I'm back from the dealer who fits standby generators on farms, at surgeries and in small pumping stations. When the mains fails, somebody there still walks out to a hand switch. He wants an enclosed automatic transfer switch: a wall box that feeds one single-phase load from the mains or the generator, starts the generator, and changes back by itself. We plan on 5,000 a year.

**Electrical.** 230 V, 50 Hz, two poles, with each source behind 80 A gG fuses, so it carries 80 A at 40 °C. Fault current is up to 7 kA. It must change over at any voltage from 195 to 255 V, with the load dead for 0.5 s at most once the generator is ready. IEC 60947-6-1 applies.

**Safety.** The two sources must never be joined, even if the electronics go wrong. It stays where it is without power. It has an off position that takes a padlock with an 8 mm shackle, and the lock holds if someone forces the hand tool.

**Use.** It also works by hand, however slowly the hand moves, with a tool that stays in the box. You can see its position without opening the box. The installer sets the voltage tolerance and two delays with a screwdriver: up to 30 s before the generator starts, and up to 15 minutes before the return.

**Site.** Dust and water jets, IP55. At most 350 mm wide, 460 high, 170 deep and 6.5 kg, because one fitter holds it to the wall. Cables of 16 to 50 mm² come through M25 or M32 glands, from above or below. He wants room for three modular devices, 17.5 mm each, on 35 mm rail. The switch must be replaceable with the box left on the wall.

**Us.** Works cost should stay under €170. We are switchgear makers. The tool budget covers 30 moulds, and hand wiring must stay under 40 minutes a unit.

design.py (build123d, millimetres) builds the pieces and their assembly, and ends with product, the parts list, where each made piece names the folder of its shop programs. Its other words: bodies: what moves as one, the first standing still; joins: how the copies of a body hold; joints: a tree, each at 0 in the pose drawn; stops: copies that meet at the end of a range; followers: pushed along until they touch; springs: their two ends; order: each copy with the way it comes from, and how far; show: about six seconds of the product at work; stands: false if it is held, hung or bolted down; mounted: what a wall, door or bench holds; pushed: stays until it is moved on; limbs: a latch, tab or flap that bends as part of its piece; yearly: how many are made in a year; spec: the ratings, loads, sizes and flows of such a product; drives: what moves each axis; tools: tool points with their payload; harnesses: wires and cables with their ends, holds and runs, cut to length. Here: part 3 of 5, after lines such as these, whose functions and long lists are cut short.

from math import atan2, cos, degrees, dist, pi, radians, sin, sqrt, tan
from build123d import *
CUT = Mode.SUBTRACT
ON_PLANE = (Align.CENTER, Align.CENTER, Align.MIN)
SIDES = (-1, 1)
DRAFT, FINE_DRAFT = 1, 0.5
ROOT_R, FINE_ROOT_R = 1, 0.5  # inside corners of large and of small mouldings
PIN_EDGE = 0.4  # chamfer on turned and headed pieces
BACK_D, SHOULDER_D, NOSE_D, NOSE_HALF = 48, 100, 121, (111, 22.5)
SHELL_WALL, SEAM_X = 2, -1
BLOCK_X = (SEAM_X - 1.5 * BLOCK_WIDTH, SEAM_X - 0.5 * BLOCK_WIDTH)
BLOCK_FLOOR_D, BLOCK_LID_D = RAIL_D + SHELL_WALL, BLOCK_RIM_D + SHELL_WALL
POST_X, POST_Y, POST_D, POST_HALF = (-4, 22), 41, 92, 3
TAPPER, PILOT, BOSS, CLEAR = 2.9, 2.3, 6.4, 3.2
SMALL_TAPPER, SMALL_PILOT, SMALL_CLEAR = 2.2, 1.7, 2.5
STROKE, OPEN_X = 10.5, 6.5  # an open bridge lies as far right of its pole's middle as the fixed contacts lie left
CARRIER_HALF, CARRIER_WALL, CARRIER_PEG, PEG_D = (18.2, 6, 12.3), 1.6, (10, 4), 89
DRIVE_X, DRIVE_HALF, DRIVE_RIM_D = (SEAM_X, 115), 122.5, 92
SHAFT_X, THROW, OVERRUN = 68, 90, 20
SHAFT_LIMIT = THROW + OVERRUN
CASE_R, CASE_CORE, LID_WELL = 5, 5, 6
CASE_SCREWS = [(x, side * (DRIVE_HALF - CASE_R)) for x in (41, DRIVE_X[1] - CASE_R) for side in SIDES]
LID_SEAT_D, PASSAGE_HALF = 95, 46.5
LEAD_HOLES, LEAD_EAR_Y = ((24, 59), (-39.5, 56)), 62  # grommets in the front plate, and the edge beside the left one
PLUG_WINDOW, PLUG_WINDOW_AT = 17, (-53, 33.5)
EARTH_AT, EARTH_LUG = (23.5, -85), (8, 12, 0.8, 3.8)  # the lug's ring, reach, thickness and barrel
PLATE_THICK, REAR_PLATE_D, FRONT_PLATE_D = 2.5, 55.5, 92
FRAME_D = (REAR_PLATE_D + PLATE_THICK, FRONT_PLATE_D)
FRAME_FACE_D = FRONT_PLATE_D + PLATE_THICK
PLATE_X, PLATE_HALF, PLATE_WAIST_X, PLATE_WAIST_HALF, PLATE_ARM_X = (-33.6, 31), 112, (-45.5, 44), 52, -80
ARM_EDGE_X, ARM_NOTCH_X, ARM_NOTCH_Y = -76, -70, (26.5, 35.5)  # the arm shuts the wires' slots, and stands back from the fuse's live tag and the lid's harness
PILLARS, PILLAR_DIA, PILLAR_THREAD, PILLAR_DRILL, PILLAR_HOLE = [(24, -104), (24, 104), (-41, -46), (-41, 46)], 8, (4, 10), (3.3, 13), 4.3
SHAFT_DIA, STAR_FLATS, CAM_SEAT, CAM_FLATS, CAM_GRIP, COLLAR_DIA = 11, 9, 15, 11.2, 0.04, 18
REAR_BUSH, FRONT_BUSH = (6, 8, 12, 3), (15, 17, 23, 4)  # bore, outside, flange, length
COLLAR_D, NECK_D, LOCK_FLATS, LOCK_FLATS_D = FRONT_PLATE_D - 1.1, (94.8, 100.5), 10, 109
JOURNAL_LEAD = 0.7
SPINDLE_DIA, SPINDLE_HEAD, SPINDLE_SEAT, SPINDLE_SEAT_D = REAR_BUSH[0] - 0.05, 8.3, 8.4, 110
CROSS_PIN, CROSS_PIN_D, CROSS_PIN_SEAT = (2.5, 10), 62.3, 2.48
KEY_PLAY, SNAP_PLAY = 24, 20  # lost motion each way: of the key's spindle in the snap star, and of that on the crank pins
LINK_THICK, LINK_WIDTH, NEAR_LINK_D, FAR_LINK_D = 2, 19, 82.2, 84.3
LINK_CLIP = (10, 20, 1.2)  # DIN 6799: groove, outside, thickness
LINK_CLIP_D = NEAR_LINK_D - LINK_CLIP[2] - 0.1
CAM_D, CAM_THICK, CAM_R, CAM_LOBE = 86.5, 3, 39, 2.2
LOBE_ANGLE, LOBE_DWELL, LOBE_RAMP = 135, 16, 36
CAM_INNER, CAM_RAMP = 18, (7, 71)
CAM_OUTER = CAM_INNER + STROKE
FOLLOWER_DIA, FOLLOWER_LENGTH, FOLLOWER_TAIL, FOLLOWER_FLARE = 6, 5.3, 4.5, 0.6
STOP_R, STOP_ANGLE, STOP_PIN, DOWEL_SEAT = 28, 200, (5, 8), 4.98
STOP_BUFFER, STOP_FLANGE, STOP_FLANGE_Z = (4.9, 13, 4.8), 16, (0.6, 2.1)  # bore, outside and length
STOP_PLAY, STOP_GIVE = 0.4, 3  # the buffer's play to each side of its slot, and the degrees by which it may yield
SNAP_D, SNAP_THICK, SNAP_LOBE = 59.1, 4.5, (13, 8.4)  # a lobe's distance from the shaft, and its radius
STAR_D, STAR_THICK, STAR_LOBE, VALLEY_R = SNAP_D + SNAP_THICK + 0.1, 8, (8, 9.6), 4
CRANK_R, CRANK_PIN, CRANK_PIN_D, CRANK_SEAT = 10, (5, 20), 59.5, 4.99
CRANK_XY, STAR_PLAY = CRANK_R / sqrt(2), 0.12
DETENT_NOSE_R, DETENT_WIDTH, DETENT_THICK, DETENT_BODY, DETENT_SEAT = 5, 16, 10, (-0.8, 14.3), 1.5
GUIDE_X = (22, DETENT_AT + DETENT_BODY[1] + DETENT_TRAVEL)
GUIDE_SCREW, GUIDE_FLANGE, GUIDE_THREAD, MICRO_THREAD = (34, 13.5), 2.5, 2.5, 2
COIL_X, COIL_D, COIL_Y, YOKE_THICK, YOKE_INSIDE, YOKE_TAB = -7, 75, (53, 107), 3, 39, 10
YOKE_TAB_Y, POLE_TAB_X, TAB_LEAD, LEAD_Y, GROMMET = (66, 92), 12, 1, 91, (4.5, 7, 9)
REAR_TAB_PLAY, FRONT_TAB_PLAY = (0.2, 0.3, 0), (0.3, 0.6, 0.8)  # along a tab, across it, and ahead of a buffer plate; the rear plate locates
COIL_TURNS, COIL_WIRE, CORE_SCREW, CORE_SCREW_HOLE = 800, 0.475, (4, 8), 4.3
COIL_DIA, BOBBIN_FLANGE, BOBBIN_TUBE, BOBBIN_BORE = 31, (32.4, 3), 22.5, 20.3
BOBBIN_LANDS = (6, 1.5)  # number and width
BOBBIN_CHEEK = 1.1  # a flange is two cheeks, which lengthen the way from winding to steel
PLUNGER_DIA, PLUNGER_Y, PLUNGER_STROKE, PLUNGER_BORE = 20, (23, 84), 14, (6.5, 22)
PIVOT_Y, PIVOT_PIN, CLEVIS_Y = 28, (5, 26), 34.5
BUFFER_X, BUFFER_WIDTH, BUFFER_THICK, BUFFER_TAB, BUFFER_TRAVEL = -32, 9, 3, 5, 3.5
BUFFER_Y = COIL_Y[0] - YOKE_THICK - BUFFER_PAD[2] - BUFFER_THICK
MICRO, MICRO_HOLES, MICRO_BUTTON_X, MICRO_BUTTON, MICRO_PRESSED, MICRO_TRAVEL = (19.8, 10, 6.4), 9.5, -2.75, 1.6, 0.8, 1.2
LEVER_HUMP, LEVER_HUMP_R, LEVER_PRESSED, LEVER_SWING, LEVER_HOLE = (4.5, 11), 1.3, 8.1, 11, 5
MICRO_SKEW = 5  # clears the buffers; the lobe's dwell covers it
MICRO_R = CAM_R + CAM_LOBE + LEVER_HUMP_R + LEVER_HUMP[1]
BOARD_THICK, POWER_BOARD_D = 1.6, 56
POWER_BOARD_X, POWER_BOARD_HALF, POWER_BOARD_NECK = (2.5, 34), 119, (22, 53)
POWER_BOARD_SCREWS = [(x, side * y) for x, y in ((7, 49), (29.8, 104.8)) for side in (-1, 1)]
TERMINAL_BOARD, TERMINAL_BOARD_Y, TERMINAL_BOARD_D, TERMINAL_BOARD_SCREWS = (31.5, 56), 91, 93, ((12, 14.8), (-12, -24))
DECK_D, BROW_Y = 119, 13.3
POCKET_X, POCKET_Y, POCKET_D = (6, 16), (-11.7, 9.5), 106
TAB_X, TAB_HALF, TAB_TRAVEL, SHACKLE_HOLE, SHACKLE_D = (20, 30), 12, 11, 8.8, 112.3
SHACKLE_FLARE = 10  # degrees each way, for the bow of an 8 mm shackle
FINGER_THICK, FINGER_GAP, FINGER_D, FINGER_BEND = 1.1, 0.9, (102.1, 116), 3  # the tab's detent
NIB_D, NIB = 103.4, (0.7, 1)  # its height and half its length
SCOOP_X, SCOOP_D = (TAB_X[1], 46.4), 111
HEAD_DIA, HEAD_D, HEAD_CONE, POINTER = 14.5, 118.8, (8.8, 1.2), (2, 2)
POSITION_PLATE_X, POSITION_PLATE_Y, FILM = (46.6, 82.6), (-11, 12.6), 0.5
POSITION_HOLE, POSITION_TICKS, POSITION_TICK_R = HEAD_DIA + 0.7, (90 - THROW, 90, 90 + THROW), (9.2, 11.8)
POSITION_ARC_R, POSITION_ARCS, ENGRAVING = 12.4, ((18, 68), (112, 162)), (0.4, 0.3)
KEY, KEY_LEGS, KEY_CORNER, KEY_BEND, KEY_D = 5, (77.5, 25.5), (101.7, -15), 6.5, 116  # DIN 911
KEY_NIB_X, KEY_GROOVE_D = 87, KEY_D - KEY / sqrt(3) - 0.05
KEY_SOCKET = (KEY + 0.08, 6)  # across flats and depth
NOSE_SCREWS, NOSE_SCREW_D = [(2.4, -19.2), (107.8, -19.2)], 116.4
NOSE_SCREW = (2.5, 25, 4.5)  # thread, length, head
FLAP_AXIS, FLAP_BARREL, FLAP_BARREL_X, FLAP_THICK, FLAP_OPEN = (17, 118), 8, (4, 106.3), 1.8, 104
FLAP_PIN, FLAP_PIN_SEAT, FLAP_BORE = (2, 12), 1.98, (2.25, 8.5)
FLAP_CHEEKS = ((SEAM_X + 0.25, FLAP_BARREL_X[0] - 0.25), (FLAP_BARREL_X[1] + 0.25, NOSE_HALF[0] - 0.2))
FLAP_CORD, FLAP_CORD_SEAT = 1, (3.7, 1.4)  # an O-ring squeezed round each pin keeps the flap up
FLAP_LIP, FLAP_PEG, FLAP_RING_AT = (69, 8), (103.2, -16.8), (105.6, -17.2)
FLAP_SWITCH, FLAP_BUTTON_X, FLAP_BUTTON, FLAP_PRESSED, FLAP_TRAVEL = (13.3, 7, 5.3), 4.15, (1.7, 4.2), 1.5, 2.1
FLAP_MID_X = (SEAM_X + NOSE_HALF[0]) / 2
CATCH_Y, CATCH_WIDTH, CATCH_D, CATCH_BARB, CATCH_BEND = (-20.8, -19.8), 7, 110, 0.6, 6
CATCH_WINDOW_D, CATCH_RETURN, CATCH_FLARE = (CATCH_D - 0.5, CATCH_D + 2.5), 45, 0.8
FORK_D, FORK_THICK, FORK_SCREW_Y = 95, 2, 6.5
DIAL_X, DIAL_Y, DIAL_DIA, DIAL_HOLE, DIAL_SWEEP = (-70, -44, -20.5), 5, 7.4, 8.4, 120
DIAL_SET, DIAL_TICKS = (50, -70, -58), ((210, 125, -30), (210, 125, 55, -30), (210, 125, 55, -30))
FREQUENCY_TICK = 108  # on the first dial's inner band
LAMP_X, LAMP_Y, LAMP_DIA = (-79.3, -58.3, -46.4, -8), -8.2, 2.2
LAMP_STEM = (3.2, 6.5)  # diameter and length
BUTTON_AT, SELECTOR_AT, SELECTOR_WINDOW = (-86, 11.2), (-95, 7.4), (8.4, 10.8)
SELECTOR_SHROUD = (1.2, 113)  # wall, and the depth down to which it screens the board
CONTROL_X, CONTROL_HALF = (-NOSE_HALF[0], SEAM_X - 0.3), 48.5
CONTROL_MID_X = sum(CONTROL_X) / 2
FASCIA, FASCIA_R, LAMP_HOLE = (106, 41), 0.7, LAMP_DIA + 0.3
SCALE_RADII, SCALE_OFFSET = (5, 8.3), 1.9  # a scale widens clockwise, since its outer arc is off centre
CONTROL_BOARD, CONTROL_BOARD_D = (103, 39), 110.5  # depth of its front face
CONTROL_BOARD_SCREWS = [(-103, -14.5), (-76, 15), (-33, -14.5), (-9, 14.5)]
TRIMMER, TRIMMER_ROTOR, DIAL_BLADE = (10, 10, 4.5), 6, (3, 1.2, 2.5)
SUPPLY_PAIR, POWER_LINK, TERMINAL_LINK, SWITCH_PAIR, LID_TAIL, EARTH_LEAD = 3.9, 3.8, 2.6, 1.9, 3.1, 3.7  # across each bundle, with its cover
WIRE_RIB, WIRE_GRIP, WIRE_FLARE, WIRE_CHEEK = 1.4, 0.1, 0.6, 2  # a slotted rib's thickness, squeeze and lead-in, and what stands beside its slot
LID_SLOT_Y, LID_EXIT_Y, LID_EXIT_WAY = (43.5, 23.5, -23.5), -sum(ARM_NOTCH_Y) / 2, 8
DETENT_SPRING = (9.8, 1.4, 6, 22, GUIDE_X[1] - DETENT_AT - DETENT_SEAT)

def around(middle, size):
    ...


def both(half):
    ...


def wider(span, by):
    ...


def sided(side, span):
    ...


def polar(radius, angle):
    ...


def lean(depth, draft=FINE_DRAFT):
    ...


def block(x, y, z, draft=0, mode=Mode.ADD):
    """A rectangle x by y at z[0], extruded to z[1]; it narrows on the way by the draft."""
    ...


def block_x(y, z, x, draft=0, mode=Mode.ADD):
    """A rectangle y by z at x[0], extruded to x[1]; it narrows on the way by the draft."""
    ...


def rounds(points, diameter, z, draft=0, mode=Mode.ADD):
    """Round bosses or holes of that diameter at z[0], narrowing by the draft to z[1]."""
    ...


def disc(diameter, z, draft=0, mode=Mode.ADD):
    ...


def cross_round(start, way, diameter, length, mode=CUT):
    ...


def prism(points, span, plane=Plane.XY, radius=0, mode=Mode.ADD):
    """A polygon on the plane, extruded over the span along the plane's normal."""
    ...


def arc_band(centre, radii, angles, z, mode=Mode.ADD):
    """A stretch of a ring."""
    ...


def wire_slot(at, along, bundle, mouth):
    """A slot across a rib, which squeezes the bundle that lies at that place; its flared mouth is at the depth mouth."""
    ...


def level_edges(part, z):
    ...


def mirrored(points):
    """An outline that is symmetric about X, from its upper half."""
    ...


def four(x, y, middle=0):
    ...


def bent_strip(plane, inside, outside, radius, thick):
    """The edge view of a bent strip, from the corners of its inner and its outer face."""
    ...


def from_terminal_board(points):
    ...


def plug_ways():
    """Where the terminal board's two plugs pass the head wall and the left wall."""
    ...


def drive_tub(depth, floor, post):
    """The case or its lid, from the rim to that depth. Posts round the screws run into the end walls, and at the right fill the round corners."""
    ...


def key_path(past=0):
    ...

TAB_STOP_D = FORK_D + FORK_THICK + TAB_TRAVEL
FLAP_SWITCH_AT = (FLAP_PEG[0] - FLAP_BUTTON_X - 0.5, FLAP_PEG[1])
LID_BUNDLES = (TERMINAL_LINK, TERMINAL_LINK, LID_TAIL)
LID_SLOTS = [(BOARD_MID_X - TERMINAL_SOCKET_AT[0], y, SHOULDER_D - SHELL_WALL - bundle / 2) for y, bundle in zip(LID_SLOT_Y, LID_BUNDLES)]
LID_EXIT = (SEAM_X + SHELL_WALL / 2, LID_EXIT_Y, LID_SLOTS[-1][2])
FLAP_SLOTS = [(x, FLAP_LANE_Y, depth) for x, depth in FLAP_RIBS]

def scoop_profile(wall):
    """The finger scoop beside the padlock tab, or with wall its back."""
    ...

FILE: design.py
def make_drive_lid():
    nose_x, nose_y = (SEAM_X, NOSE_HALF[0]), both(NOSE_HALF[1])
    under = DECK_D - SHELL_WALL
    inner_d = SHOULDER_D - SHELL_WALL
    key_x, key_y = KEY_CORNER
    slot = KEY / 2 + 0.15
    tip = key_y + KEY_LEGS[1] + 0.2
    groove = [(TAB_X[0], key_y - slot), (key_x - 2, key_y - slot), (key_x + slot, key_y + 2), (key_x + slot, tip), (key_x - slot, tip), (key_x - slot, key_y + slot + 3), (key_x - slot - 3, key_y + slot), (TAB_X[0], key_y + slot)]
    trough_d = FLAP_AXIS[1] - FLAP_BARREL / 2 - 0.3
    with BuildPart() as lid:
        add(drive_tub(SHOULDER_D, inner_d, LID_WELL / 2 + 1.4))
        block((SEAM_X + lean(SHOULDER_D - DRIVE_RIM_D), nose_x[1]), nose_y, (SHOULDER_D, DECK_D), FINE_DRAFT)
        block((SEAM_X + SHELL_WALL + 0.1, nose_x[1] - 1.7), wider(nose_y, -1.5), (inner_d - FINE_ROOT_R, under), FINE_DRAFT, CUT)
        block(around(SEAM_X, 6), both(PASSAGE_HALF), (FRAME_FACE_D + 0.2, DRIVE_RIM_D), mode=CUT)
        rounds(CASE_SCREWS, LID_WELL, (LID_SEAT_D, SHOULDER_D), -DRAFT, CUT)
        rounds(CASE_SCREWS, CLEAR, (DRIVE_RIM_D, LID_SEAT_D), mode=CUT)
        # Ways and bosses for the terminal board
        for way in plug_ways():
            block(*way, (TERMINAL_BOARD_D, DRIVE_RIM_D), -DRAFT, CUT)
        bosses = from_terminal_board(TERMINAL_BOARD_SCREWS)
        rounds(bosses, 5, (TERMINAL_BOARD_D + BOARD_THICK, inner_d), -DRAFT)
        rounds(bosses, 5, (SHOULDER_D, SHOULDER_D + 1), DRAFT)
        rounds(bosses, SMALL_PILOT, (DRIVE_RIM_D, SHOULDER_D - 0.2), mode=CUT)
        # Walls behind the pocket, the tab, the scoop, the key's groove and the flap's barrel
        block(wider(POCKET_X, 1.5), wider(POCKET_Y, 1.5), (under, POCKET_D - 1.5), DRAFT)
        block((POCKET_X[1], TAB_X[0]), wider(POCKET_Y, 1.5), (under, TAB_STOP_D), DRAFT)
        block(wider(TAB_X, 1.6), both(TAB_HALF + 1.8), (under, TAB_STOP_D), FINE_DRAFT)
        block(TAB_X, (TAB_HALF + 0.15, TAB_HALF + 1.7), (TAB_STOP_D, NIB_D + 0.8 * NIB[1]), FINE_DRAFT)
        extrude(scoop_profile(SHELL_WALL), TAB_HALF + 1.5, both=True)
        block((TAB_X[0] - 1, key_x + 1), around(key_y, 2 * slot + 2.2), (under, KEY_GROOVE_D - 1.3), DRAFT)
        for left, span in ((key_x - slot - 2.6, (key_y, BROW_Y)), (key_x - 1.2, (nose_y[0] + 1, key_y))):
            block((left, nose_x[1] - 4), span, (under, KEY_GROOVE_D - 1.3), DRAFT)
        block(wider(nose_x, -1), (POCKET_Y[1] + 1, nose_y[1] - 1), (under, trough_d - 1.5), DRAFT)
        rounds(NOSE_SCREWS, 5.8, (under, FRAME_FACE_D), FINE_DRAFT)
        # Cheeks of the flap's hinge, cored from behind
        for cheek, inward in zip(FLAP_CHEEKS, (0.4, -0.2)):
            with BuildSketch(Plane.YZ.offset(cheek[0])) as profile:
                with Locations((BROW_Y + 0.2, under)):
                    Rectangle(nose_y[1] - BROW_Y - 0.4, NOSE_D - under, align=Align.MIN)
                fillet(profile.vertices().group_by(Axis.Y)[-1], 2.6)
            extrude(amount=cheek[1] - cheek[0])
            block(around(sum(cheek) / 2 + inward, 1.1), around(FLAP_AXIS[0], FLAP_BARREL - 1), (trough_d - 1.5, FLAP_AXIS[1] - 2.4), FINE_DRAFT, CUT)
        block(wider(FLAP_BARREL_X, 0.25), around(FLAP_AXIS[0], FLAP_BARREL + 0.5), (trough_d, NOSE_D), -FINE_DRAFT, CUT)
        cross_round((nose_x[0], *FLAP_AXIS), (1, 0, 0), FLAP_PIN_SEAT, nose_x[1] - nose_x[0])
        # Seat of the flap's switch
        switch_x, switch_y = around(FLAP_SWITCH_AT[0], FLAP_SWITCH[0] + 0.15), around(FLAP_SWITCH_AT[1], FLAP_SWITCH[2] + 0.15)
        switch_top = FRAME_FACE_D + FLAP_SWITCH[1]
        for x in (switch_x[0] + 2, FLAP_SWITCH_AT[0]):
            block(around(x, 1.4), (nose_y[0] + 1, switch_y[1] + 1.4), (under, inner_d), FINE_DRAFT)
        block((switch_x[0] - 1.6, switch_x[0] + 2), around(FLAP_SWITCH_AT[1] + 1.5, 1.4), (under, inner_d), FINE_DRAFT)
        block(switch_x, switch_y, (switch_top, FRAME_FACE_D), -FINE_DRAFT, CUT)
        # Slotted ribs for the lid's harness, clear of the lock and the stop pin, and its way out
        for at, bundle in zip(LID_SLOTS, LID_BUNDLES):
            block(around(at[0], bundle + 2 * WIRE_CHEEK), around(at[1], WIRE_RIB), (inner_d, FRAME_FACE_D + 0.2), FINE_DRAFT)
            wire_slot(at, Axis.Y, bundle, FRAME_FACE_D + 0.2)
        for at in FLAP_SLOTS:
            block(around(at[0], WIRE_RIB), (nose_y[0] + 1, at[1] + SWITCH_PAIR / 2 + WIRE_CHEEK), (under, at[2] - WIRE_CHEEK), FINE_DRAFT)
            wire_slot(at, Axis.X, SWITCH_PAIR, at[2] - WIRE_CHEEK)
        wire_slot(LID_EXIT, Axis.X, LID_TAIL, FRAME_FACE_D + 0.2)
        # Face
        block(POCKET_X, POCKET_Y, (DECK_D, POCKET_D), DRAFT, CUT)
        block(wider(TAB_X, 0.15), both(TAB_HALF + 0.15), (TAB_STOP_D, DECK_D), -FINE_DRAFT, CUT)
        block(wider(TAB_X, 0.25), (key_y, 0), (KEY_GROOVE_D, DECK_D), -DRAFT, CUT)
        block(wider(TAB_X, 0.25), (0, FLAP_AXIS[0]), (trough_d, DECK_D), -DRAFT, CUT)
        extrude(scoop_profile(0), TAB_HALF - 0.6, both=True, mode=CUT)
        with BuildSketch(Plane.XY.offset(DECK_D)):
            Polygon(*groove, align=None)
        extrude(amount=KEY_GROOVE_D - DECK_D, taper=FINE_DRAFT, mode=CUT)
        block(around(KEY_NIB_X, 5.4), (key_y + slot - 0.1, key_y + slot + 2.6), (DECK_D - 1, DECK_D), mode=CUT)
        block(around(KEY_NIB_X, 3), (key_y + KEY / 2 + 0.03, key_y + slot + 1.6), (KEY_GROOVE_D, DECK_D), FINE_DRAFT)
        for x in (TAB_X[1], KEY_NIB_X + 6):
            block(around(x, 2), (key_y - slot - 0.1, key_y - KEY / 2), (KEY_GROOVE_D, DECK_D - 1), FINE_DRAFT)
        block((SCOOP_X[1] - 1, POSITION_PLATE_X[1] + 0.1), (POSITION_PLATE_Y[0] - 0.1, FLAP_AXIS[0]), (DECK_D - FILM, DECK_D), mode=CUT)
        rounds([(SHAFT_X, 0)], HEAD_DIA + 0.5, (under, DECK_D), mode=CUT)
        rounds(NOSE_SCREWS, NOSE_SCREW[2] + 0.2, (NOSE_SCREW_D, DECK_D), mode=CUT)
        rounds(NOSE_SCREWS, NOSE_SCREW[0] + 0.2, (NOSE_SCREW_D, FRAME_FACE_D), -FINE_DRAFT, CUT)
        # Ways for the flap's peg and catch, and the window that the catch's barb drops into
        block(around(FLAP_PEG[0], 2.8), (FLAP_PEG[1] - 4.2, FLAP_PEG[1] + 2.6), (switch_top, DECK_D), -FINE_DRAFT, CUT)
        ledge = CATCH_Y[0] - 0.1
        prism([(ledge, CATCH_WINDOW_D[1]), (CATCH_Y[1] + 1, CATCH_WINDOW_D[1]), (CATCH_Y[1] + 1.1, DECK_D), (ledge - CATCH_FLARE, DECK_D)], around(FLAP_MID_X, CATCH_WIDTH + 1), Plane.YZ, mode=CUT)
        block(around(FLAP_MID_X, CATCH_WIDTH + 1), (nose_y[0], CATCH_Y[0]), CATCH_WINDOW_D, mode=CUT)
    return lid.part


def make_mode_flap():
    face = (DECK_D + 0.2, DECK_D + 0.2 + FLAP_THICK)
    x, bottom = (SEAM_X + 0.3, NOSE_HALF[0] - 0.3), 0.2 - NOSE_HALF[1]
    neck = wider(FLAP_BARREL_X, -0.15)
    # The barb's point swings in well inside the lid's flared mouth; its back slopes, so that a finger under the lip pulls it out of its window
    root, tip, crest = CATCH_Y[0] + 0.3, CATCH_Y[0] - CATCH_BARB, CATCH_WINDOW_D[1] - lean(CATCH_BARB - 0.05, CATCH_RETURN)
    barb = [(CATCH_Y[1] - 0.1, crest + 0.5), (CATCH_Y[1] - 0.1, CATCH_D), (sum(CATCH_Y) / 2 - 0.05, CATCH_D), (tip, crest - 0.25), (tip, crest), (root, crest + lean(root - tip, CATCH_RETURN))]
    with BuildPart() as flap:
        block(x, (bottom, BROW_Y - 0.1), face)
        fillet(flap.edges().filter_by(Axis.Z).group_by(Axis.Y)[0], 1)
        block(neck, (BROW_Y - 1, FLAP_AXIS[0]), face)
        with BuildSketch(Plane((0, *FLAP_AXIS))):
            Polygon((FLAP_BARREL_X[0], 0), (FLAP_BARREL_X[1], 0), (neck[1], FLAP_BARREL / 2), (neck[0], FLAP_BARREL / 2), align=None)
        revolve(axis=Axis((0, *FLAP_AXIS), (1, 0, 0)))
        block(neck, (FLAP_AXIS[0] - FLAP_BARREL / 2 - 0.05, FLAP_AXIS[0]), (FLAP_AXIS[1], face[0]))
        block((FLAP_BARREL_X[0] + FLAP_BORE[1] + 1.5, FLAP_BARREL_X[1] - 12.5), around(FLAP_AXIS[0], 3.6), (FLAP_AXIS[1] + 1.6, FLAP_AXIS[1] - FLAP_BARREL), -DRAFT, CUT)
        for end, way in zip(FLAP_BARREL_X, (1, -1)):
            for bore in (FLAP_BORE, FLAP_CORD_SEAT):
                cross_round((end, *FLAP_AXIS), (way, 0, 0), *bore)
        with BuildSketch(Plane.YZ.offset(FLAP_BARREL_X[1] - 11)):
            with Locations(FLAP_AXIS):
                Rectangle(FLAP_BARREL + 0.2, FLAP_BARREL + 0.2)
                Circle(FLAP_BARREL / 2 - 1.5, mode=CUT)
        extrude(amount=1.4, mode=CUT)
        # Finger lip
        with BuildSketch(Plane.XY.offset(face[1])):
            with BuildLine():
                ends = [(u, bottom) for u in around(FLAP_MID_X, FLAP_LIP[0])]
                ThreePointArc(ends[0], (FLAP_MID_X, bottom + FLAP_LIP[1]), ends[1])
                Line(*ends)
            make_face()
        extrude(amount=0.8)
        for side in SIDES:
            block([FLAP_MID_X + side * u for u in (5.5, 27)], (bottom, bottom + 1.8), (face[1], face[1] + 3), DRAFT)
        # Catch, rest pads, and the peg that presses the mode switch
        block(around(FLAP_MID_X, CATCH_WIDTH), CATCH_Y, (face[0], crest - 0.5), FINE_DRAFT)
        prism(barb, around(FLAP_MID_X, CATCH_WIDTH - 1), Plane.YZ)
        rounds([(u, bottom + 2.2) for u in around(FLAP_MID_X, FLAP_LIP[0])], 2.4, (DECK_D, face[0]))
        rounds([FLAP_RING_AT], 7, (face[1], face[1] + 0.6))
        rounds([FLAP_PEG], 2.3, (face[0], FRAME_FACE_D + FLAP_SWITCH[1] + FLAP_BUTTON[1] - FLAP_PRESSED), FINE_DRAFT)
    return flap.part


def make_hex_key():
    with BuildPart() as key:
        with BuildSketch(Plane.YZ.offset(KEY_CORNER[0] - KEY_LEGS[0])):
            with Locations((KEY_CORNER[1], 0)):
                RegularPolygon(KEY / 2, 6, major_radius=False, rotation=30)
        sweep(path=key_path())
    return key.part


def make_padlock_tab():
    back, half = FORK_D + FORK_THICK, (TAB_X[1] - TAB_X[0]) / 2
    waist = SHACKLE_D - SHACKLE_HOLE / 2 - lean(half, SHACKLE_FLARE) - 1.4
    slit = (TAB_HALF - FINGER_THICK - FINGER_GAP, TAB_HALF - FINGER_THICK)
    cored = slit[0] - 1.2
    with BuildPart() as tab:
        block_x(both(TAB_HALF), (back, DECK_D), (0, half), FINE_DRAFT)
        # A spring finger, whose nib clicks past a land in the lid both in and out
        block_x(slit, (FINGER_D[0] - FINGER_GAP, FINGER_D[1]), (0, half), -FINE_DRAFT, CUT)
        block_x((slit[0], TAB_HALF + 1), (FINGER_D[0] - FINGER_GAP, FINGER_D[0]), (0, half), -FINE_DRAFT, CUT)
        prism([(TAB_HALF - 0.05, NIB_D - NIB[1]), (TAB_HALF + NIB[0], NIB_D), (TAB_HALF - 0.05, NIB_D + NIB[1])], (0, half / 2), Plane.YZ)
        # Coring, which also gives a nail grip toward the scoop
        block_x(both(cored), (back + 2, waist), (half, 2.2), DRAFT, CUT)
        block_x(both(FORK_SCREW_Y - 2.6), (back + 2.4, waist - 0.4), (2.2, 1.2), DRAFT, CUT)
        for span in ((2 - TAB_HALF, -6.4), (6.4, cored)):
            block_x(span, (waist + 1.8, DECK_D - 2), (half, 1.2), DRAFT, CUT)
        with Locations(Plane.YZ):
            rounds([(0, SHACKLE_D)], SHACKLE_HOLE, (0, half), -SHACKLE_FLARE, CUT)
        mirror(about=Plane.YZ)
        rounds([(0, side * FORK_SCREW_Y) for side in SIDES], SMALL_PILOT + 0.1, (back, back + 8.5), FINE_DRAFT, CUT)
    return tab.part


def make_lock_fork():
    """X = 0 is the shaft. Drawn forward, it takes the shaft's flats, which it meets only at 0."""
    left, mouth = TAB_X[0] - SHAFT_X - 1.5, LOCK_FLATS / 2 + 0.15
    with BuildPart() as fork:
        prism(mirrored([(left, TAB_HALF), (-22, TAB_HALF), (-8, TAB_HALF + 3), (10, 10), (10, mouth), (-HEAD_DIA / 2 - 0.6, mouth)]), (0, FORK_THICK), radius=1)
        rounds([(sum(TAB_X) / 2 - SHAFT_X, side * FORK_SCREW_Y) for side in SIDES], SMALL_CLEAR, (0, FORK_THICK), mode=CUT)
    return fork.part


def engrave_scale(ticks, arcs):
    """In a film; a tick is (centre, radii, angle), an arc (centre, radius, angles)."""
    width, depth = ENGRAVING
    with BuildSketch(Plane.XY.offset(FILM)) as marks:
        for centre, radii, angle in ticks:
            with Locations(Pos(*centre) * Rot(0, 0, angle) * Pos(sum(radii) / 2, 0)):
                Rectangle(radii[1] - radii[0], width)
    extrude(marks.sketch, -depth, mode=CUT)
    for centre, radius, angles in arcs:
        arc_band(centre, around(radius, width), angles, (FILM - depth, FILM), CUT)


POSITION_SCALE = [((0, 0), POSITION_TICK_R, angle) for angle in POSITION_TICKS], [((0, 0), POSITION_ARC_R, angles) for angles in POSITION_ARCS]


def make_position_plate():
    """Its origin is on the shaft."""
    with BuildPart() as plate:
        block([x - SHAFT_X for x in POSITION_PLATE_X], POSITION_PLATE_Y, (0, FILM))
        disc(POSITION_HOLE, (0, FILM), mode=CUT)
        engrave_scale(*POSITION_SCALE)
    return plate.part


# Controller


def make_controller_housing():
    y, nose_y = both(CONTROL_HALF), both(NOSE_HALF[1])
    face, under = NOSE_D - FILM, NOSE_D - FILM - SHELL_WALL
    ears = [(x + POST_X[0], side * POST_Y) for x in BLOCK_X for side in SIDES]
    dials = [(x, DIAL_Y) for x in DIAL_X]
    lamps = [(x, LAMP_Y) for x in LAMP_X]
    skirt = wider(CONTROL_X, -lean(SHOULDER_D - BLOCK_LID_D))
    with BuildPart() as housing:
        block(skirt, nose_y, (SHOULDER_D, NOSE_D), FINE_DRAFT)
        fillet(housing.edges().group_by(Axis.Z)[-1].filter_by(Axis.X), 1.6)
        block(CONTROL_X, y, (BLOCK_LID_D, SHOULDER_D), FINE_DRAFT)
        block(wider(CONTROL_X, -1.6), wider(y, -SHELL_WALL), (BLOCK_LID_D, SHOULDER_D - SHELL_WALL), FINE_DRAFT, CUT)
        block(wider(CONTROL_X, -SHELL_WALL), wider(nose_y, -SHELL_WALL), (SHOULDER_D - SHELL_WALL, under), FINE_DRAFT, CUT)
        block(around(CONTROL_X[1], 5), both(PASSAGE_HALF), (FRAME_FACE_D + 0.2, BLOCK_LID_D), -FINE_DRAFT, CUT)
        block(around(CONTROL_X[1], 5), around(LID_EXIT_Y, LID_EXIT_WAY), (SHOULDER_D - SHELL_WALL, FRAME_FACE_D), -DRAFT, CUT)  # for the lid's harness
        rounds(ears, BOSS + 3, (SHOULDER_D - SHELL_WALL, POST_D), DRAFT)
        rounds(ears, 6, (FRAME_FACE_D, SHOULDER_D), -DRAFT, CUT)
        rounds(ears, CLEAR, (POST_D, FRAME_FACE_D), mode=CUT)
        rounds(CONTROL_BOARD_SCREWS, 5, (CONTROL_BOARD_D, under), -DRAFT)
        rounds(CONTROL_BOARD_SCREWS, SMALL_PILOT, (CONTROL_BOARD_D, under), mode=CUT)
        block(*[around(at, size + 2 * SELECTOR_SHROUD[0]) for at, size in zip(SELECTOR_AT, SELECTOR_WINDOW)], (under, SELECTOR_SHROUD[1]), FINE_DRAFT)
        block(*[around(at, size) for at, size in zip(SELECTOR_AT, SELECTOR_WINDOW)], (under, SELECTOR_SHROUD[1]), -FINE_DRAFT, CUT)
        for dial in dials:
            arc_band(dial, (DIAL_HOLE / 2 + 0.3, DIAL_HOLE / 2 + 1.8), (90 + DIAL_SWEEP + 10, 450 - DIAL_SWEEP - 10), (under - 2.5, under))
        with BuildSketch(Plane.XY.offset(face)):
            with Locations((CONTROL_MID_X, 0)):
                RectangleRounded(FASCIA[0] + 0.3, FASCIA[1] + 0.3, 0.8)
        extrude(amount=FILM, mode=CUT)
        fascia_openings(0, (under, face))
        rounds(lamps, LAMP_DIA + 0.1, (under, face), mode=CUT)
    return housing.part


def fascia_openings(shift, z):
    rounds([(x + shift, DIAL_Y) for x in DIAL_X], DIAL_HOLE, z, mode=CUT)
    rounds([(BUTTON_AT[0] + shift, BUTTON_AT[1])], LAMP_HOLE, z, mode=CUT)
    block(around(SELECTOR_AT[0] + shift, SELECTOR_WINDOW[0]), around(SELECTOR_AT[1], SELECTOR_WINDOW[1]), z, mode=CUT)


def dial_scale(x, angles, inner_tick=None):
    """Ticks and arcs; with an inner tick, a third arc parts the scale into two bands."""
    centre, (inner, outer) = (x - CONTROL_MID_X, DIAL_Y), SCALE_RADII

    def band(share):
        return share * SCALE_OFFSET, inner + share * (outer - inner)

    def reach(angle, offset, radius):
        along, across = polar(offset, angle)
        return along + sqrt(radius**2 - across**2)

    def arc(offset, radius):
        ends = [polar(reach(angle, offset, radius), angle) for angle in (angles[-1], angles[0])]
        return (centre[0] + offset, DIAL_Y), radius, [90 - degrees(atan2(u - offset, v)) for u, v in ends]

    ticks = [(angle, 1) for angle in angles] + ([(inner_tick, 0.5)] if inner_tick else [])
    return [(centre, (inner, reach(angle, *band(share))), angle) for angle, share in ticks], [arc(*band(share)) for share in ((0, 0.5, 1) if inner_tick else (0, 1))]


DIAL_SCALES = [dial_scale(x, angles, FREQUENCY_TICK if x == DIAL_X[0] else None) for x, angles in zip(DIAL_X, DIAL_TICKS)]


def make_fascia():
    with BuildPart() as fascia:
        with BuildSketch():
            RectangleRounded(*FASCIA, FASCIA_R)
        extrude(amount=FILM)
        fascia_openings(-CONTROL_MID_X, (0, FILM))
        rounds([(x - CONTROL_MID_X, LAMP_Y) for x in LAMP_X], LAMP_HOLE, (0, FILM), mode=CUT)
        for marks in DIAL_SCALES:
            engrave_scale(*marks)
    return fascia.part


DIAL_D = CONTROL_BOARD_D + TRIMMER[2]
DIAL_COLLAR = (0.4, NOSE_D - FILM - SHELL_WALL - DIAL_D - 0.2)


def make_dial():
    """Z = 0 sits on the trimmer; the slot and the stop lug point along +Y."""
    top = NOSE_D - DIAL_D - 0.2
    with BuildPart() as dial:
        disc(DIAL_DIA + 0.6, (0, top), DRAFT)
        chamfer(dial.edges().group_by(Axis.Z)[-1], 0.5)
        block(both(0.45), (-2.2, 2.8), (top, top - 1.5), mode=CUT)
        disc(DIAL_HOLE + 0.4, DIAL_COLLAR)
        arc_band((0, 0), (DIAL_DIA / 2, DIAL_HOLE / 2 + 1.6), around(90, 20), DIAL_COLLAR)
        arc_band((0, 0), (1.8, 2.9), (0, 360), (0, 3), CUT)
        block(around(0, DIAL_BLADE[1] - 0.15), around(0, DIAL_BLADE[0] - 0.15), (0, -DIAL_BLADE[2]))
    return dial.part


def make_light_pipe():
    """Z = 0 is the shoulder behind the housing's face."""
    with BuildPart() as pipe:
        disc(LAMP_DIA, (0, SHELL_WALL + FILM - 0.1))
        disc(LAMP_STEM[0], (0, -LAMP_STEM[1]), DRAFT)
    return pipe.part


def make_control_board():
    with BuildPart() as board:
        with BuildSketch():
            RectangleRounded(*CONTROL_BOARD, 1)
            with Locations(*[(x - CONTROL_MID_X, y) for x, y in CONTROL_BOARD_SCREWS]):
                Circle(SMALL_CLEAR / 2, mode=CUT)
        extrude(amount=BOARD_THICK)
    return board.part


def make_terminal_board():
    with BuildPart() as board:
        with BuildSketch():
            RectangleRounded(*TERMINAL_BOARD, 1)
        extrude(amount=BOARD_THICK)
        rounds(TERMINAL_BOARD_SCREWS, SMALL_CLEAR, (0, BOARD_THICK), mode=CUT)
    return board.part


def make_power_board():
    (left, right), (neck, reach) = POWER_BOARD_X, POWER_BOARD_NECK
    with BuildPart() as board:
        prism(mirrored([(neck, reach), (right, reach), (right, POWER_BOARD_HALF), (left, POWER_BOARD_HALF)]), (0, BOARD_THICK), radius=1)
        rounds(POWER_BOARD_SCREWS, CLEAR, (0, BOARD_THICK), mode=CUT)
    return board.part


# Mechanism

COIL_PLACES = [Pos(COIL_X, 0, COIL_D) * Rot(turn, 0, 0) for turn in (0, 180)]
MICRO_ANGLES = [LOBE_ANGLE - THROW + MICRO_SKEW, LOBE_ANGLE + MICRO_SKEW, LOBE_ANGLE + THROW - MICRO_SKEW]
MICRO_PLACES = [Pos(0, 0, FRONT_PLATE_D - MICRO[2] / 2) * Rot(0, 0, angle) * Rot(turn, 0, 0) * Pos(MICRO_R, -LEVER_HUMP[0]) * Rot(0, 0, 90) for angle, turn in zip(MICRO_ANGLES, (180, 180, 0))]
MICRO_FIXINGS = [(side * MICRO_HOLES / 2, 2.5) for side in SIDES]
MICRO_SCREWS = [tuple((place * Pos(*hole)).position)[:2] for place in MICRO_PLACES for hole in MICRO_FIXINGS]
ARM_SCREWS = [(BLOCK_X[1] + POST_X[1] - SHAFT_X, side * POST_Y) for side in SIDES]
PEG_X = [x + OPEN_X - SHAFT_X for x in BLOCK_X]


def solenoid_slots(along, across, ahead):
    for side in SIDES:
        block(around(BUFFER_X, BUFFER_TAB + 2 * along), sided(side, (BUFFER_Y - ahead, BUFFER_Y + BUFFER_THICK + BUFFER_TRAVEL)), (0, PLATE_THICK), mode=CUT)
        for leg in SIDES:
            for y in YOKE_TAB_Y:
                block(around(COIL_X + leg * (YOKE_INSIDE + YOKE_THICK) / 2, YOKE_THICK + across), around(side * y, YOKE_TAB + along), (0, PLATE_THICK), mode=CUT)
            block(around(COIL_X + leg * POLE_TAB_X, YOKE_TAB + along), around(side * (COIL_Y[0] - YOKE_THICK / 2), YOKE_THICK + across), (0, PLATE_THICK), mode=CUT)


def frame_plate(left, bush, play):
    """What both plates share; left is the upper half of the outline toward the poles."""
    waist = PLATE_WAIST_HALF
    prism(mirrored([(PLATE_WAIST_X[1], waist), (PLATE_X[1], waist + 13), (PLATE_X[1], PLATE_HALF), (PLATE_X[0], PLATE_HALF - 3), *left]), (0, PLATE_THICK), radius=2)
    rounds(PILLARS, PILLAR_HOLE, (0, PLATE_THICK), mode=CUT)
    disc(bush[1], (0, PLATE_THICK), mode=CUT)
    solenoid_slots(*play)


def make_rear_plate():
    with BuildPart() as plate:
        frame_plate([(x, PLATE_WAIST_HALF) for x in (PLATE_X[0], PLATE_WAIST_X[0])], REAR_BUSH, REAR_TAB_PLAY)
        rounds(four(*GUIDE_SCREW), GUIDE_THREAD, (0, PLATE_THICK), mode=CUT)
        with BuildSketch():
            with Locations(*[(COIL_X, side * (PIVOT_Y + PLUNGER_STROKE / 2 + 0.3)) for side in SIDES]):
                SlotCenterToCenter(PLUNGER_STROKE + 0.4, PIVOT_PIN[0] + 0.2, rotation=90)
        extrude(amount=PLATE_THICK, mode=CUT)
    return plate.part

def make_front_plate():
    arm = PASSAGE_HALF - 0.5
    ear = [(x, LEAD_EAR_Y) for x in (PLATE_X[0], PLATE_WAIST_X[0])]
    notch = [(PLATE_ARM_X, ARM_NOTCH_Y[1]), (ARM_NOTCH_X, ARM_NOTCH_Y[1]), (ARM_NOTCH_X, ARM_NOTCH_Y[0]), (ARM_EDGE_X, ARM_NOTCH_Y[0])]
    with BuildPart() as plate:
        frame_plate([*ear, (PLATE_WAIST_X[0], PLATE_WAIST_HALF), (PLATE_WAIST_X[0] - 8, arm), (PLATE_ARM_X, arm), *notch], FRONT_BUSH, FRONT_TAB_PLAY)
        rounds(MICRO_SCREWS, MICRO_THREAD, (0, PLATE_THICK), mode=CUT)
        rounds([(x - SHAFT_X, y) for x, y in NOSE_SCREWS], NOSE_SCREW[0], (0, PLATE_THICK), mode=CUT)
        rounds(ARM_SCREWS, CLEAR, (0, PLATE_THICK), mode=CUT)
        rounds([EARTH_AT], PILLAR_HOLE, (0, PLATE_THICK), mode=CUT)
        rounds(LEAD_HOLES, GROMMET[1], (0, PLATE_THICK), mode=CUT)
        # A pin through this hole holds the middle switch's lever back from the cam's lobe while the plate goes on
        rounds([polar(CAM_R + CAM_LOBE, MICRO_ANGLES[1])], LEVER_HOLE, (0, PLATE_THICK), mode=CUT)
        # Windows through which a finger pushes the switches' plugs home
        rounds([(PLUG_WINDOW_AT[0], side * PLUG_WINDOW_AT[1]) for side in SIDES], PLUG_WINDOW, (0, PLATE_THICK), mode=CUT)
        rounds([(sum(TAB_X) / 2 - SHAFT_X, side * FORK_SCREW_Y) for side in SIDES], 6, (0, PLATE_THICK), mode=CUT)
        with BuildSketch():
            with BuildLine(mode=Mode.PRIVATE):
                play = degrees(STOP_PLAY / STOP_R)
                track = CenterArc((0, 0), STOP_R, STOP_ANGLE - SHAFT_LIMIT + play, 2 * (SHAFT_LIMIT - play))
            SlotArc(track, STOP_BUFFER[1] + 2 * STOP_PLAY)
        extrude(amount=PLATE_THICK, mode=CUT)
    return plate.part


def make_pillar():
    length = FRAME_D[1] - FRAME_D[0]
    with BuildPart() as pillar:
        disc(PILLAR_DIA, (0, length))
        chamfer(pillar.edges().filter_by(GeomType.CIRCLE), PIN_EDGE)
        for diameter, depth in (PILLAR_THREAD, PILLAR_DRILL):
            disc(diameter, (0, depth), mode=CUT)
            disc(diameter, (length, length - depth), mode=CUT)
    return pillar.part


def flatted_bore(diameter, across, z, corner=0):
    with BuildSketch(Plane.XY.offset(z[0])) as section:
        Circle(diameter / 2)
        Rectangle(2 * diameter, across, mode=Mode.INTERSECT)
        if corner:
            fillet([vertex for vertex in section.vertices() if abs(vertex.Y) > 1], corner)
    extrude(section.sketch, z[1] - z[0], mode=CUT)


# The shaft's steps: diameter, and from and to in depth
SHAFT_STEPS = {
    "stem": (SHAFT_DIA, (STAR_D, CAM_D)),
    "cam seat": (CAM_SEAT + CAM_GRIP, (CAM_D, CAM_D + CAM_THICK)),
    "collar": (COLLAR_DIA, (CAM_D + CAM_THICK, COLLAR_D)),
    "front journal": (FRONT_BUSH[0] - 0.05, (COLLAR_D, NECK_D[0])),
    "neck": (LOCK_FLATS - 0.2, NECK_D),
    "head": (HEAD_DIA, (NECK_D[1], HEAD_D - HEAD_CONE[1])),
}
SHAFT_FLATS = {"star": (STAR_FLATS, (STAR_D, STAR_D + STAR_THICK)), "cam": (CAM_FLATS + CAM_GRIP, (CAM_D, CAM_D + CAM_THICK)), "lock": (LOCK_FLATS, (NECK_D[1], LOCK_FLATS_D))}
CLIP_GROOVE_D = (LINK_CLIP_D, LINK_CLIP_D + LINK_CLIP[2] + 0.05)


def make_main_shaft():
    """Hollow: its rear end runs on the key's spindle."""
    with BuildPart() as shaft:
        for diameter, span in SHAFT_STEPS.values():
            disc(diameter, span)
        chamfer(level_edges(shaft, STAR_D), PIN_EDGE)
        chamfer(level_edges(shaft, NECK_D[0]).sort_by(SortBy.LENGTH)[-1], JOURNAL_LEAD)
        with Locations((0, 0, HEAD_D - HEAD_CONE[1])):
            Cone(HEAD_DIA / 2, HEAD_CONE[0] / 2, HEAD_CONE[1], align=ON_PLANE)
        arc_band((0, 0), (LINK_CLIP[0] / 2, SHAFT_DIA), (0, 360), CLIP_GROOVE_D, CUT)
        for across, span in SHAFT_FLATS.values():
            for side in SIDES:
                block(both(HEAD_DIA), sided(side, (across / 2, HEAD_DIA)), span, mode=CUT)
        # Bore and seat for the spindle, and the pointer
        disc(REAR_BUSH[0], (STAR_D, HEAD_D), mode=CUT)
        disc(SPINDLE_SEAT, (SPINDLE_SEAT_D, HEAD_D), mode=CUT)
        block(around(0, POINTER[0]), (0, HEAD_DIA), (HEAD_D, HEAD_D - POINTER[1]), mode=CUT)
    return shaft.part


SPINDLE_D = (REAR_PLATE_D - 0.3, SPINDLE_SEAT_D + 0.05)


def make_key_spindle():
    with BuildPart() as spindle:
        disc(SPINDLE_DIA, SPINDLE_D)
        chamfer(level_edges(spindle, SPINDLE_D[0]), JOURNAL_LEAD)
        disc(SPINDLE_HEAD, (SPINDLE_D[1], HEAD_D))
        cross_round((-SPINDLE_DIA, 0, CROSS_PIN_D), (1, 0, 0), CROSS_PIN_SEAT, 2 * SPINDLE_DIA)
        # Socket for the key, DIN 911
        with BuildSketch(Plane.XY.offset(HEAD_D)):
            RegularPolygon(KEY_SOCKET[0] / 2, 6, major_radius=False)
        extrude(amount=-KEY_SOCKET[1], mode=CUT)
    return spindle.part


def cam_track(start, way, dwell, lift, stock):
    """A slot of two throws: it rests at the radius dwell up to the angle start, then lifts harmonically."""
    half, steps = FOLLOWER_DIA / 2 + 0.1 - stock, 12
    ramp = CAM_RAMP[1] - CAM_RAMP[0]
    first, last = start - way * (SHAFT_LIMIT + STOP_GIVE), start + way * (SHAFT_LIMIT + STOP_GIVE)
    with BuildSketch() as slot:
        with BuildLine():
            for side in SIDES:
                flank = []
                for k in range(steps + 1):
                    angle = start + way * (CAM_RAMP[0] + ramp * k / steps)
                    radius = dwell + lift * (1 - cos(pi * k / steps)) / 2
                    pressure = degrees(atan2(way * lift * pi / 2 * sin(pi * k / steps) / radians(ramp), radius))
                    flank.append(Vector(polar(radius, angle)) + Vector(polar(side * half, angle - pressure)))
                ThreePointArc(polar(dwell + side * half, first), polar(dwell + side * half, start), flank[0])
                Spline(*flank, tangents=[polar(1, start + way * (angle + 90)) for angle in CAM_RAMP])
                ThreePointArc(flank[-1], polar(dwell + lift + side * half, last - 2 * way), polar(dwell + lift + side * half, last))
            for radius, angle, out in ((dwell, first, -way), (dwell + lift, last, way)):
                ThreePointArc(polar(radius - half, angle), Vector(polar(radius, angle)) + Vector(polar(half, angle + 90 * out)), polar(radius + half, angle))
        make_face()
    return slot.sketch


def make_cam(stock=0):
    """With stock, the blank: so much is left in the tracks and the bore."""
    crest = around(LOBE_ANGLE, LOBE_DWELL)
    feet = wider(crest, LOBE_RAMP)
    with BuildPart() as cam:
        # The lobe's long ramps lift the switches' levers at a slope of 5 degrees
        with BuildSketch():
            with BuildLine():
                CenterArc((0, 0), CAM_R + CAM_LOBE, crest[0], LOBE_DWELL)
                CenterArc((0, 0), CAM_R, feet[1], 360 - LOBE_DWELL - 2 * LOBE_RAMP)
                for top, foot in zip(crest, feet):
                    ThreePointArc(polar(CAM_R + CAM_LOBE, top), polar(CAM_R + CAM_LOBE / 2, (top + foot) / 2), polar(CAM_R, foot))
            make_face()
        extrude(amount=CAM_THICK)
        extrude(cam_track(0, 1, CAM_OUTER, -STROKE, stock), CAM_THICK, dir=(0, 0, 1), mode=CUT)
        extrude(cam_track(180, -1, CAM_INNER, STROKE, stock), CAM_THICK, dir=(0, 0, 1), mode=CUT)
        flatted_bore(CAM_SEAT - 2 * stock, CAM_FLATS - 2 * stock, (0, CAM_THICK))
        rounds([polar(STOP_R, STOP_ANGLE)], DOWEL_SEAT, (0, CAM_THICK), mode=CUT)
    return cam.part


def make_stop_buffer():
    """98 Shore A. It sits on the stop pin and ends a throw by the key; its flange is captive behind the front plate."""
    bore, outside, length = STOP_BUFFER
    with BuildPart() as buffer:
        for end in (0, length):
            disc(outside, (STOP_FLANGE_Z[0], end), FINE_DRAFT)
        disc(STOP_FLANGE, STOP_FLANGE_Z, DRAFT)
        disc(bore, (0, length), mode=CUT)
    return buffer.part


CRANK_PINS = four(CRANK_XY, CRANK_XY)


def star(lobe, thick):
    """Four round lobes, and valleys that are tangent to them."""
    across, reach = lobe[0] / sqrt(2), lobe[1] + VALLEY_R
    valley = Vector(across + sqrt(reach**2 - across**2), 0)
    tangent = valley + (Vector(across, across) - valley) * VALLEY_R / reach
    radius, angle = tangent.length, degrees(atan2(tangent.Y, tangent.X))
    with BuildSketch() as lobes:
        with BuildLine():
            for turn in range(0, 360, 90):
                ThreePointArc(polar(radius, turn - angle), polar(valley.X - VALLEY_R, turn), polar(radius, turn + angle))
                ThreePointArc(polar(radius, turn + angle), polar(sum(lobe), turn + 45), polar(radius, turn + 90 - angle))
        make_face()
    extrude(lobes.sketch, thick, dir=(0, 0, 1))


def make_star_wheel():
    """Keyed to the shaft, which the detents hold at I, 0 or II by its shallow valleys."""
    with BuildPart() as wheel:
        star(STAR_LOBE, STAR_THICK)
        flatted_bore(SHAFT_DIA + STAR_PLAY, STAR_FLATS + STAR_PLAY, (0, STAR_THICK), 0.5)
        rounds(CRANK_PINS, CRANK_SEAT, (0, STAR_THICK), mode=CUT)
    return wheel.part


def make_snap_star():
    """The key turns it ahead of the shaft, and its high lobes wind up the detents' springs.
    Past dead centre it runs away from the key and throws the contacts through make or break."""
    pin, reach = CROSS_PIN[0] / 2, CROSS_PIN[1] / 2 + 0.5
    apex = pin / cos(radians(KEY_PLAY))
    with BuildSketch() as bow_tie:
        Circle(reach)
        with PolarLocations(0, 2):
            Polygon((0, apex), (reach, apex + lean(reach, KEY_PLAY)), (0, 3 * reach), (-reach, apex + lean(reach, KEY_PLAY)), align=None, mode=CUT)
        fillet([corner for corner in bow_tie.vertices() if abs(corner.X) > pin < abs(corner.Y)], 0.3)
        Circle((SPINDLE_DIA + STAR_PLAY) / 2)
    with BuildPart() as wheel:
        star(SNAP_LOBE, SNAP_THICK)
        with BuildSketch():
            add(bow_tie.sketch)
            with BuildLine(mode=Mode.PRIVATE):
                play = SNAP_PLAY - degrees(STAR_PLAY / CRANK_R)
                track = CenterArc((0, 0), CRANK_R, 45 - play, 2 * play)
            with PolarLocations(0, 4):
                SlotArc(track, CRANK_PIN[0] + 2 * STAR_PLAY)
        extrude(amount=SNAP_THICK, mode=CUT)
    return wheel.part


def staked_tail(z, mode=Mode.ADD, at=(0, 0)):
    """A follower pin's tail, spread into a countersink at z."""
    rounds([at], FOLLOWER_TAIL, (z, z + LINK_THICK), mode=mode)
    with Locations((*at, z)):
        Cone(FOLLOWER_TAIL / 2 + FOLLOWER_FLARE, FOLLOWER_TAIL / 2, FOLLOWER_FLARE, align=ON_PLANE, mode=mode)


def link(peg, pin, end, slots):
    """X = 0 is the shaft; a slot is (from, to, width)."""
    with BuildPart() as strip:
        prism(mirrored([(end, LINK_WIDTH / 2), (peg - 9, LINK_WIDTH / 2)]), (0, LINK_THICK), radius=4)
        staked_tail(0, CUT, (pin, 0))
        with BuildSketch():
            with Locations((peg, 0)):
                SlotOverall(*[size + 0.15 for size in CARRIER_PEG])
            for left, right, width in slots:
                with Locations(((left + right) / 2, 0)):
                    SlotCenterToCenter(right - left + 0.6, width + 0.2)
        extrude(amount=LINK_THICK, mode=CUT)
    return strip.part


def make_long_link():
    return link(PEG_X[0], CAM_OUTER, CAM_OUTER + 7.5, [(-CAM_OUTER, STROKE, SHAFT_DIA), (*around(PEG_X[1], 2 * STROKE + CARRIER_PEG[0] - CARRIER_PEG[1]), CARRIER_PEG[1])])


def make_short_link():
    return link(PEG_X[1], -CAM_INNER, STROKE + 10, [(0, STROKE, SHAFT_DIA)])


def make_follower_pin():
    with BuildPart() as pin:
        disc(FOLLOWER_DIA, (0, FOLLOWER_LENGTH))
        chamfer(pin.edges().group_by(Axis.Z)[-1], PIN_EDGE)
        staked_tail(-LINK_THICK)
    return pin.part


def make_detent_slider():
    """Its origin is the centre of its nose, which points to -X."""
    with BuildPart() as slider:
        with BuildSketch():
            with Locations((sum(DETENT_BODY) / 2, 0)):
                RectangleRounded(DETENT_BODY[1] - DETENT_BODY[0], DETENT_WIDTH, 1)
            Circle(DETENT_NOSE_R)
            with Locations((DETENT_SEAT + DETENT_BODY[1] / 2, 0)):
                RectangleRounded(DETENT_BODY[1], DETENT_SPRING[0] + 0.6, 0.3, mode=CUT)
        extrude(amount=DETENT_THICK)
    return slider.part


def make_detent_guide():
    """X = 0 is the shaft."""
    way, high = around(0, DETENT_WIDTH + 0.4), DETENT_THICK + 0.2
    with BuildPart() as guide:
        block((GUIDE_X[0], GUIDE_X[1] + 2.4), wider(way, 2.2), (0, high + 2), FINE_DRAFT)
        with BuildSketch():
            with Locations((GUIDE_SCREW[0], 0)):
                RectangleRounded(16, 2 * GUIDE_SCREW[1] + 9, 3)
        extrude(amount=GUIDE_FLANGE)
        block((0, GUIDE_X[1] + lean(high / 2)), way, (0, high), FINE_DRAFT, CUT)
        rounds([(GUIDE_SCREW[0], side * GUIDE_SCREW[1]) for side in SIDES], GUIDE_THREAD + 0.3, (0, GUIDE_FLANGE), mode=CUT)
    return guide.part


# The solenoid's pieces lie about the Y axis, with Y = 0 at the main shaft
YOKE_HALF = (FRAME_D[1] - FRAME_D[0]) / 2
HEEL_X = BUFFER_X - COIL_X


def tab_ends(part, through):
    levels = part.edges().filter_by(through).group_by(Axis.Z)
    return levels[0] + levels[-1]


def make_yoke():
    half, t, (mouth, floor) = YOKE_INSIDE / 2, YOKE_THICK, COIL_Y
    inside = [(-half, mouth), (-half, floor), (half, floor), (half, mouth)]
    outside = [(half + t, mouth), (half + t, floor + t), (-half - t, floor + t), (-half - t, mouth)]
    with BuildPart() as yoke:
        extrude(bent_strip(Plane.XY, inside, outside, t, t), YOKE_HALF, both=True)
        for side in SIDES:
            for y in YOKE_TAB_Y:
                block(sided(side, (half, half + t)), around(y, YOKE_TAB), both(YOKE_HALF + PLATE_THICK))
        chamfer(tab_ends(yoke, Axis.X), TAB_LEAD)
        cross_round((0, floor, 0), (0, 1, 0), CORE_SCREW_HOLE, t)
        cross_round((0, LEAD_Y, 0), (-1, 0, 0), GROMMET[1], YOKE_INSIDE)
    return yoke.part


def make_pole_plate():
    y = (COIL_Y[0] - YOKE_THICK, COIL_Y[0])
    with BuildPart() as plate:
        block((HEEL_X - BUFFER_WIDTH / 2, YOKE_INSIDE / 2 + YOKE_THICK), y, both(YOKE_HALF))
        for side in SIDES:
            block(around(side * POLE_TAB_X, YOKE_TAB), y, both(YOKE_HALF + PLATE_THICK))
        chamfer(tab_ends(plate, Axis.Y), TAB_LEAD)
        along_coil(BOBBIN_TUBE + 0.1, y, CUT)
    return plate.part


def along_coil(diameter, y, mode=Mode.ADD):
    cross_round((0, y[0], 0), (0, 1, 0), diameter, y[1] - y[0], mode)


def make_bobbin():
    (flange, thick), cheek, tube, (near, far) = BOBBIN_FLANGE, BOBBIN_CHEEK, BOBBIN_TUBE / 2, COIL_Y
    mouth, slope, bore = near - YOKE_THICK, lean(flange / 2 - tube, DRAFT), BOBBIN_BORE / 2 + 0.03
    flared = bore + lean((far - mouth) / 2)
    flanges = [[(tube, y), (flange / 2, y + slope), (flange / 2, y + cheek - slope), (tube, y + cheek)] for y in (near, near + thick - cheek, far - thick, far - cheek)]
    with BuildPart() as bobbin:
        with BuildSketch():
            Polygon((bore, (mouth + far) / 2), (flared, mouth), (tube, mouth), *sum(flanges, []), (flared, far), align=None)
        revolve(axis=Axis.Y)
        # Straight lands in the drafted bore guide the plunger
        with BuildSketch(Plane.XZ.offset(-far)):
            with PolarLocations(bore, BOBBIN_LANDS[0]):
                Rectangle(1, BOBBIN_LANDS[1])
            Circle(BOBBIN_BORE / 2, mode=CUT)
        extrude(amount=far - mouth)
    return bobbin.part


def make_coil():  # the winding is drawn solid
    with BuildPart() as coil:
        along_coil(COIL_DIA, wider(COIL_Y, -BOBBIN_FLANGE[1]))
        along_coil(BOBBIN_TUBE, COIL_Y, CUT)
    return coil.part
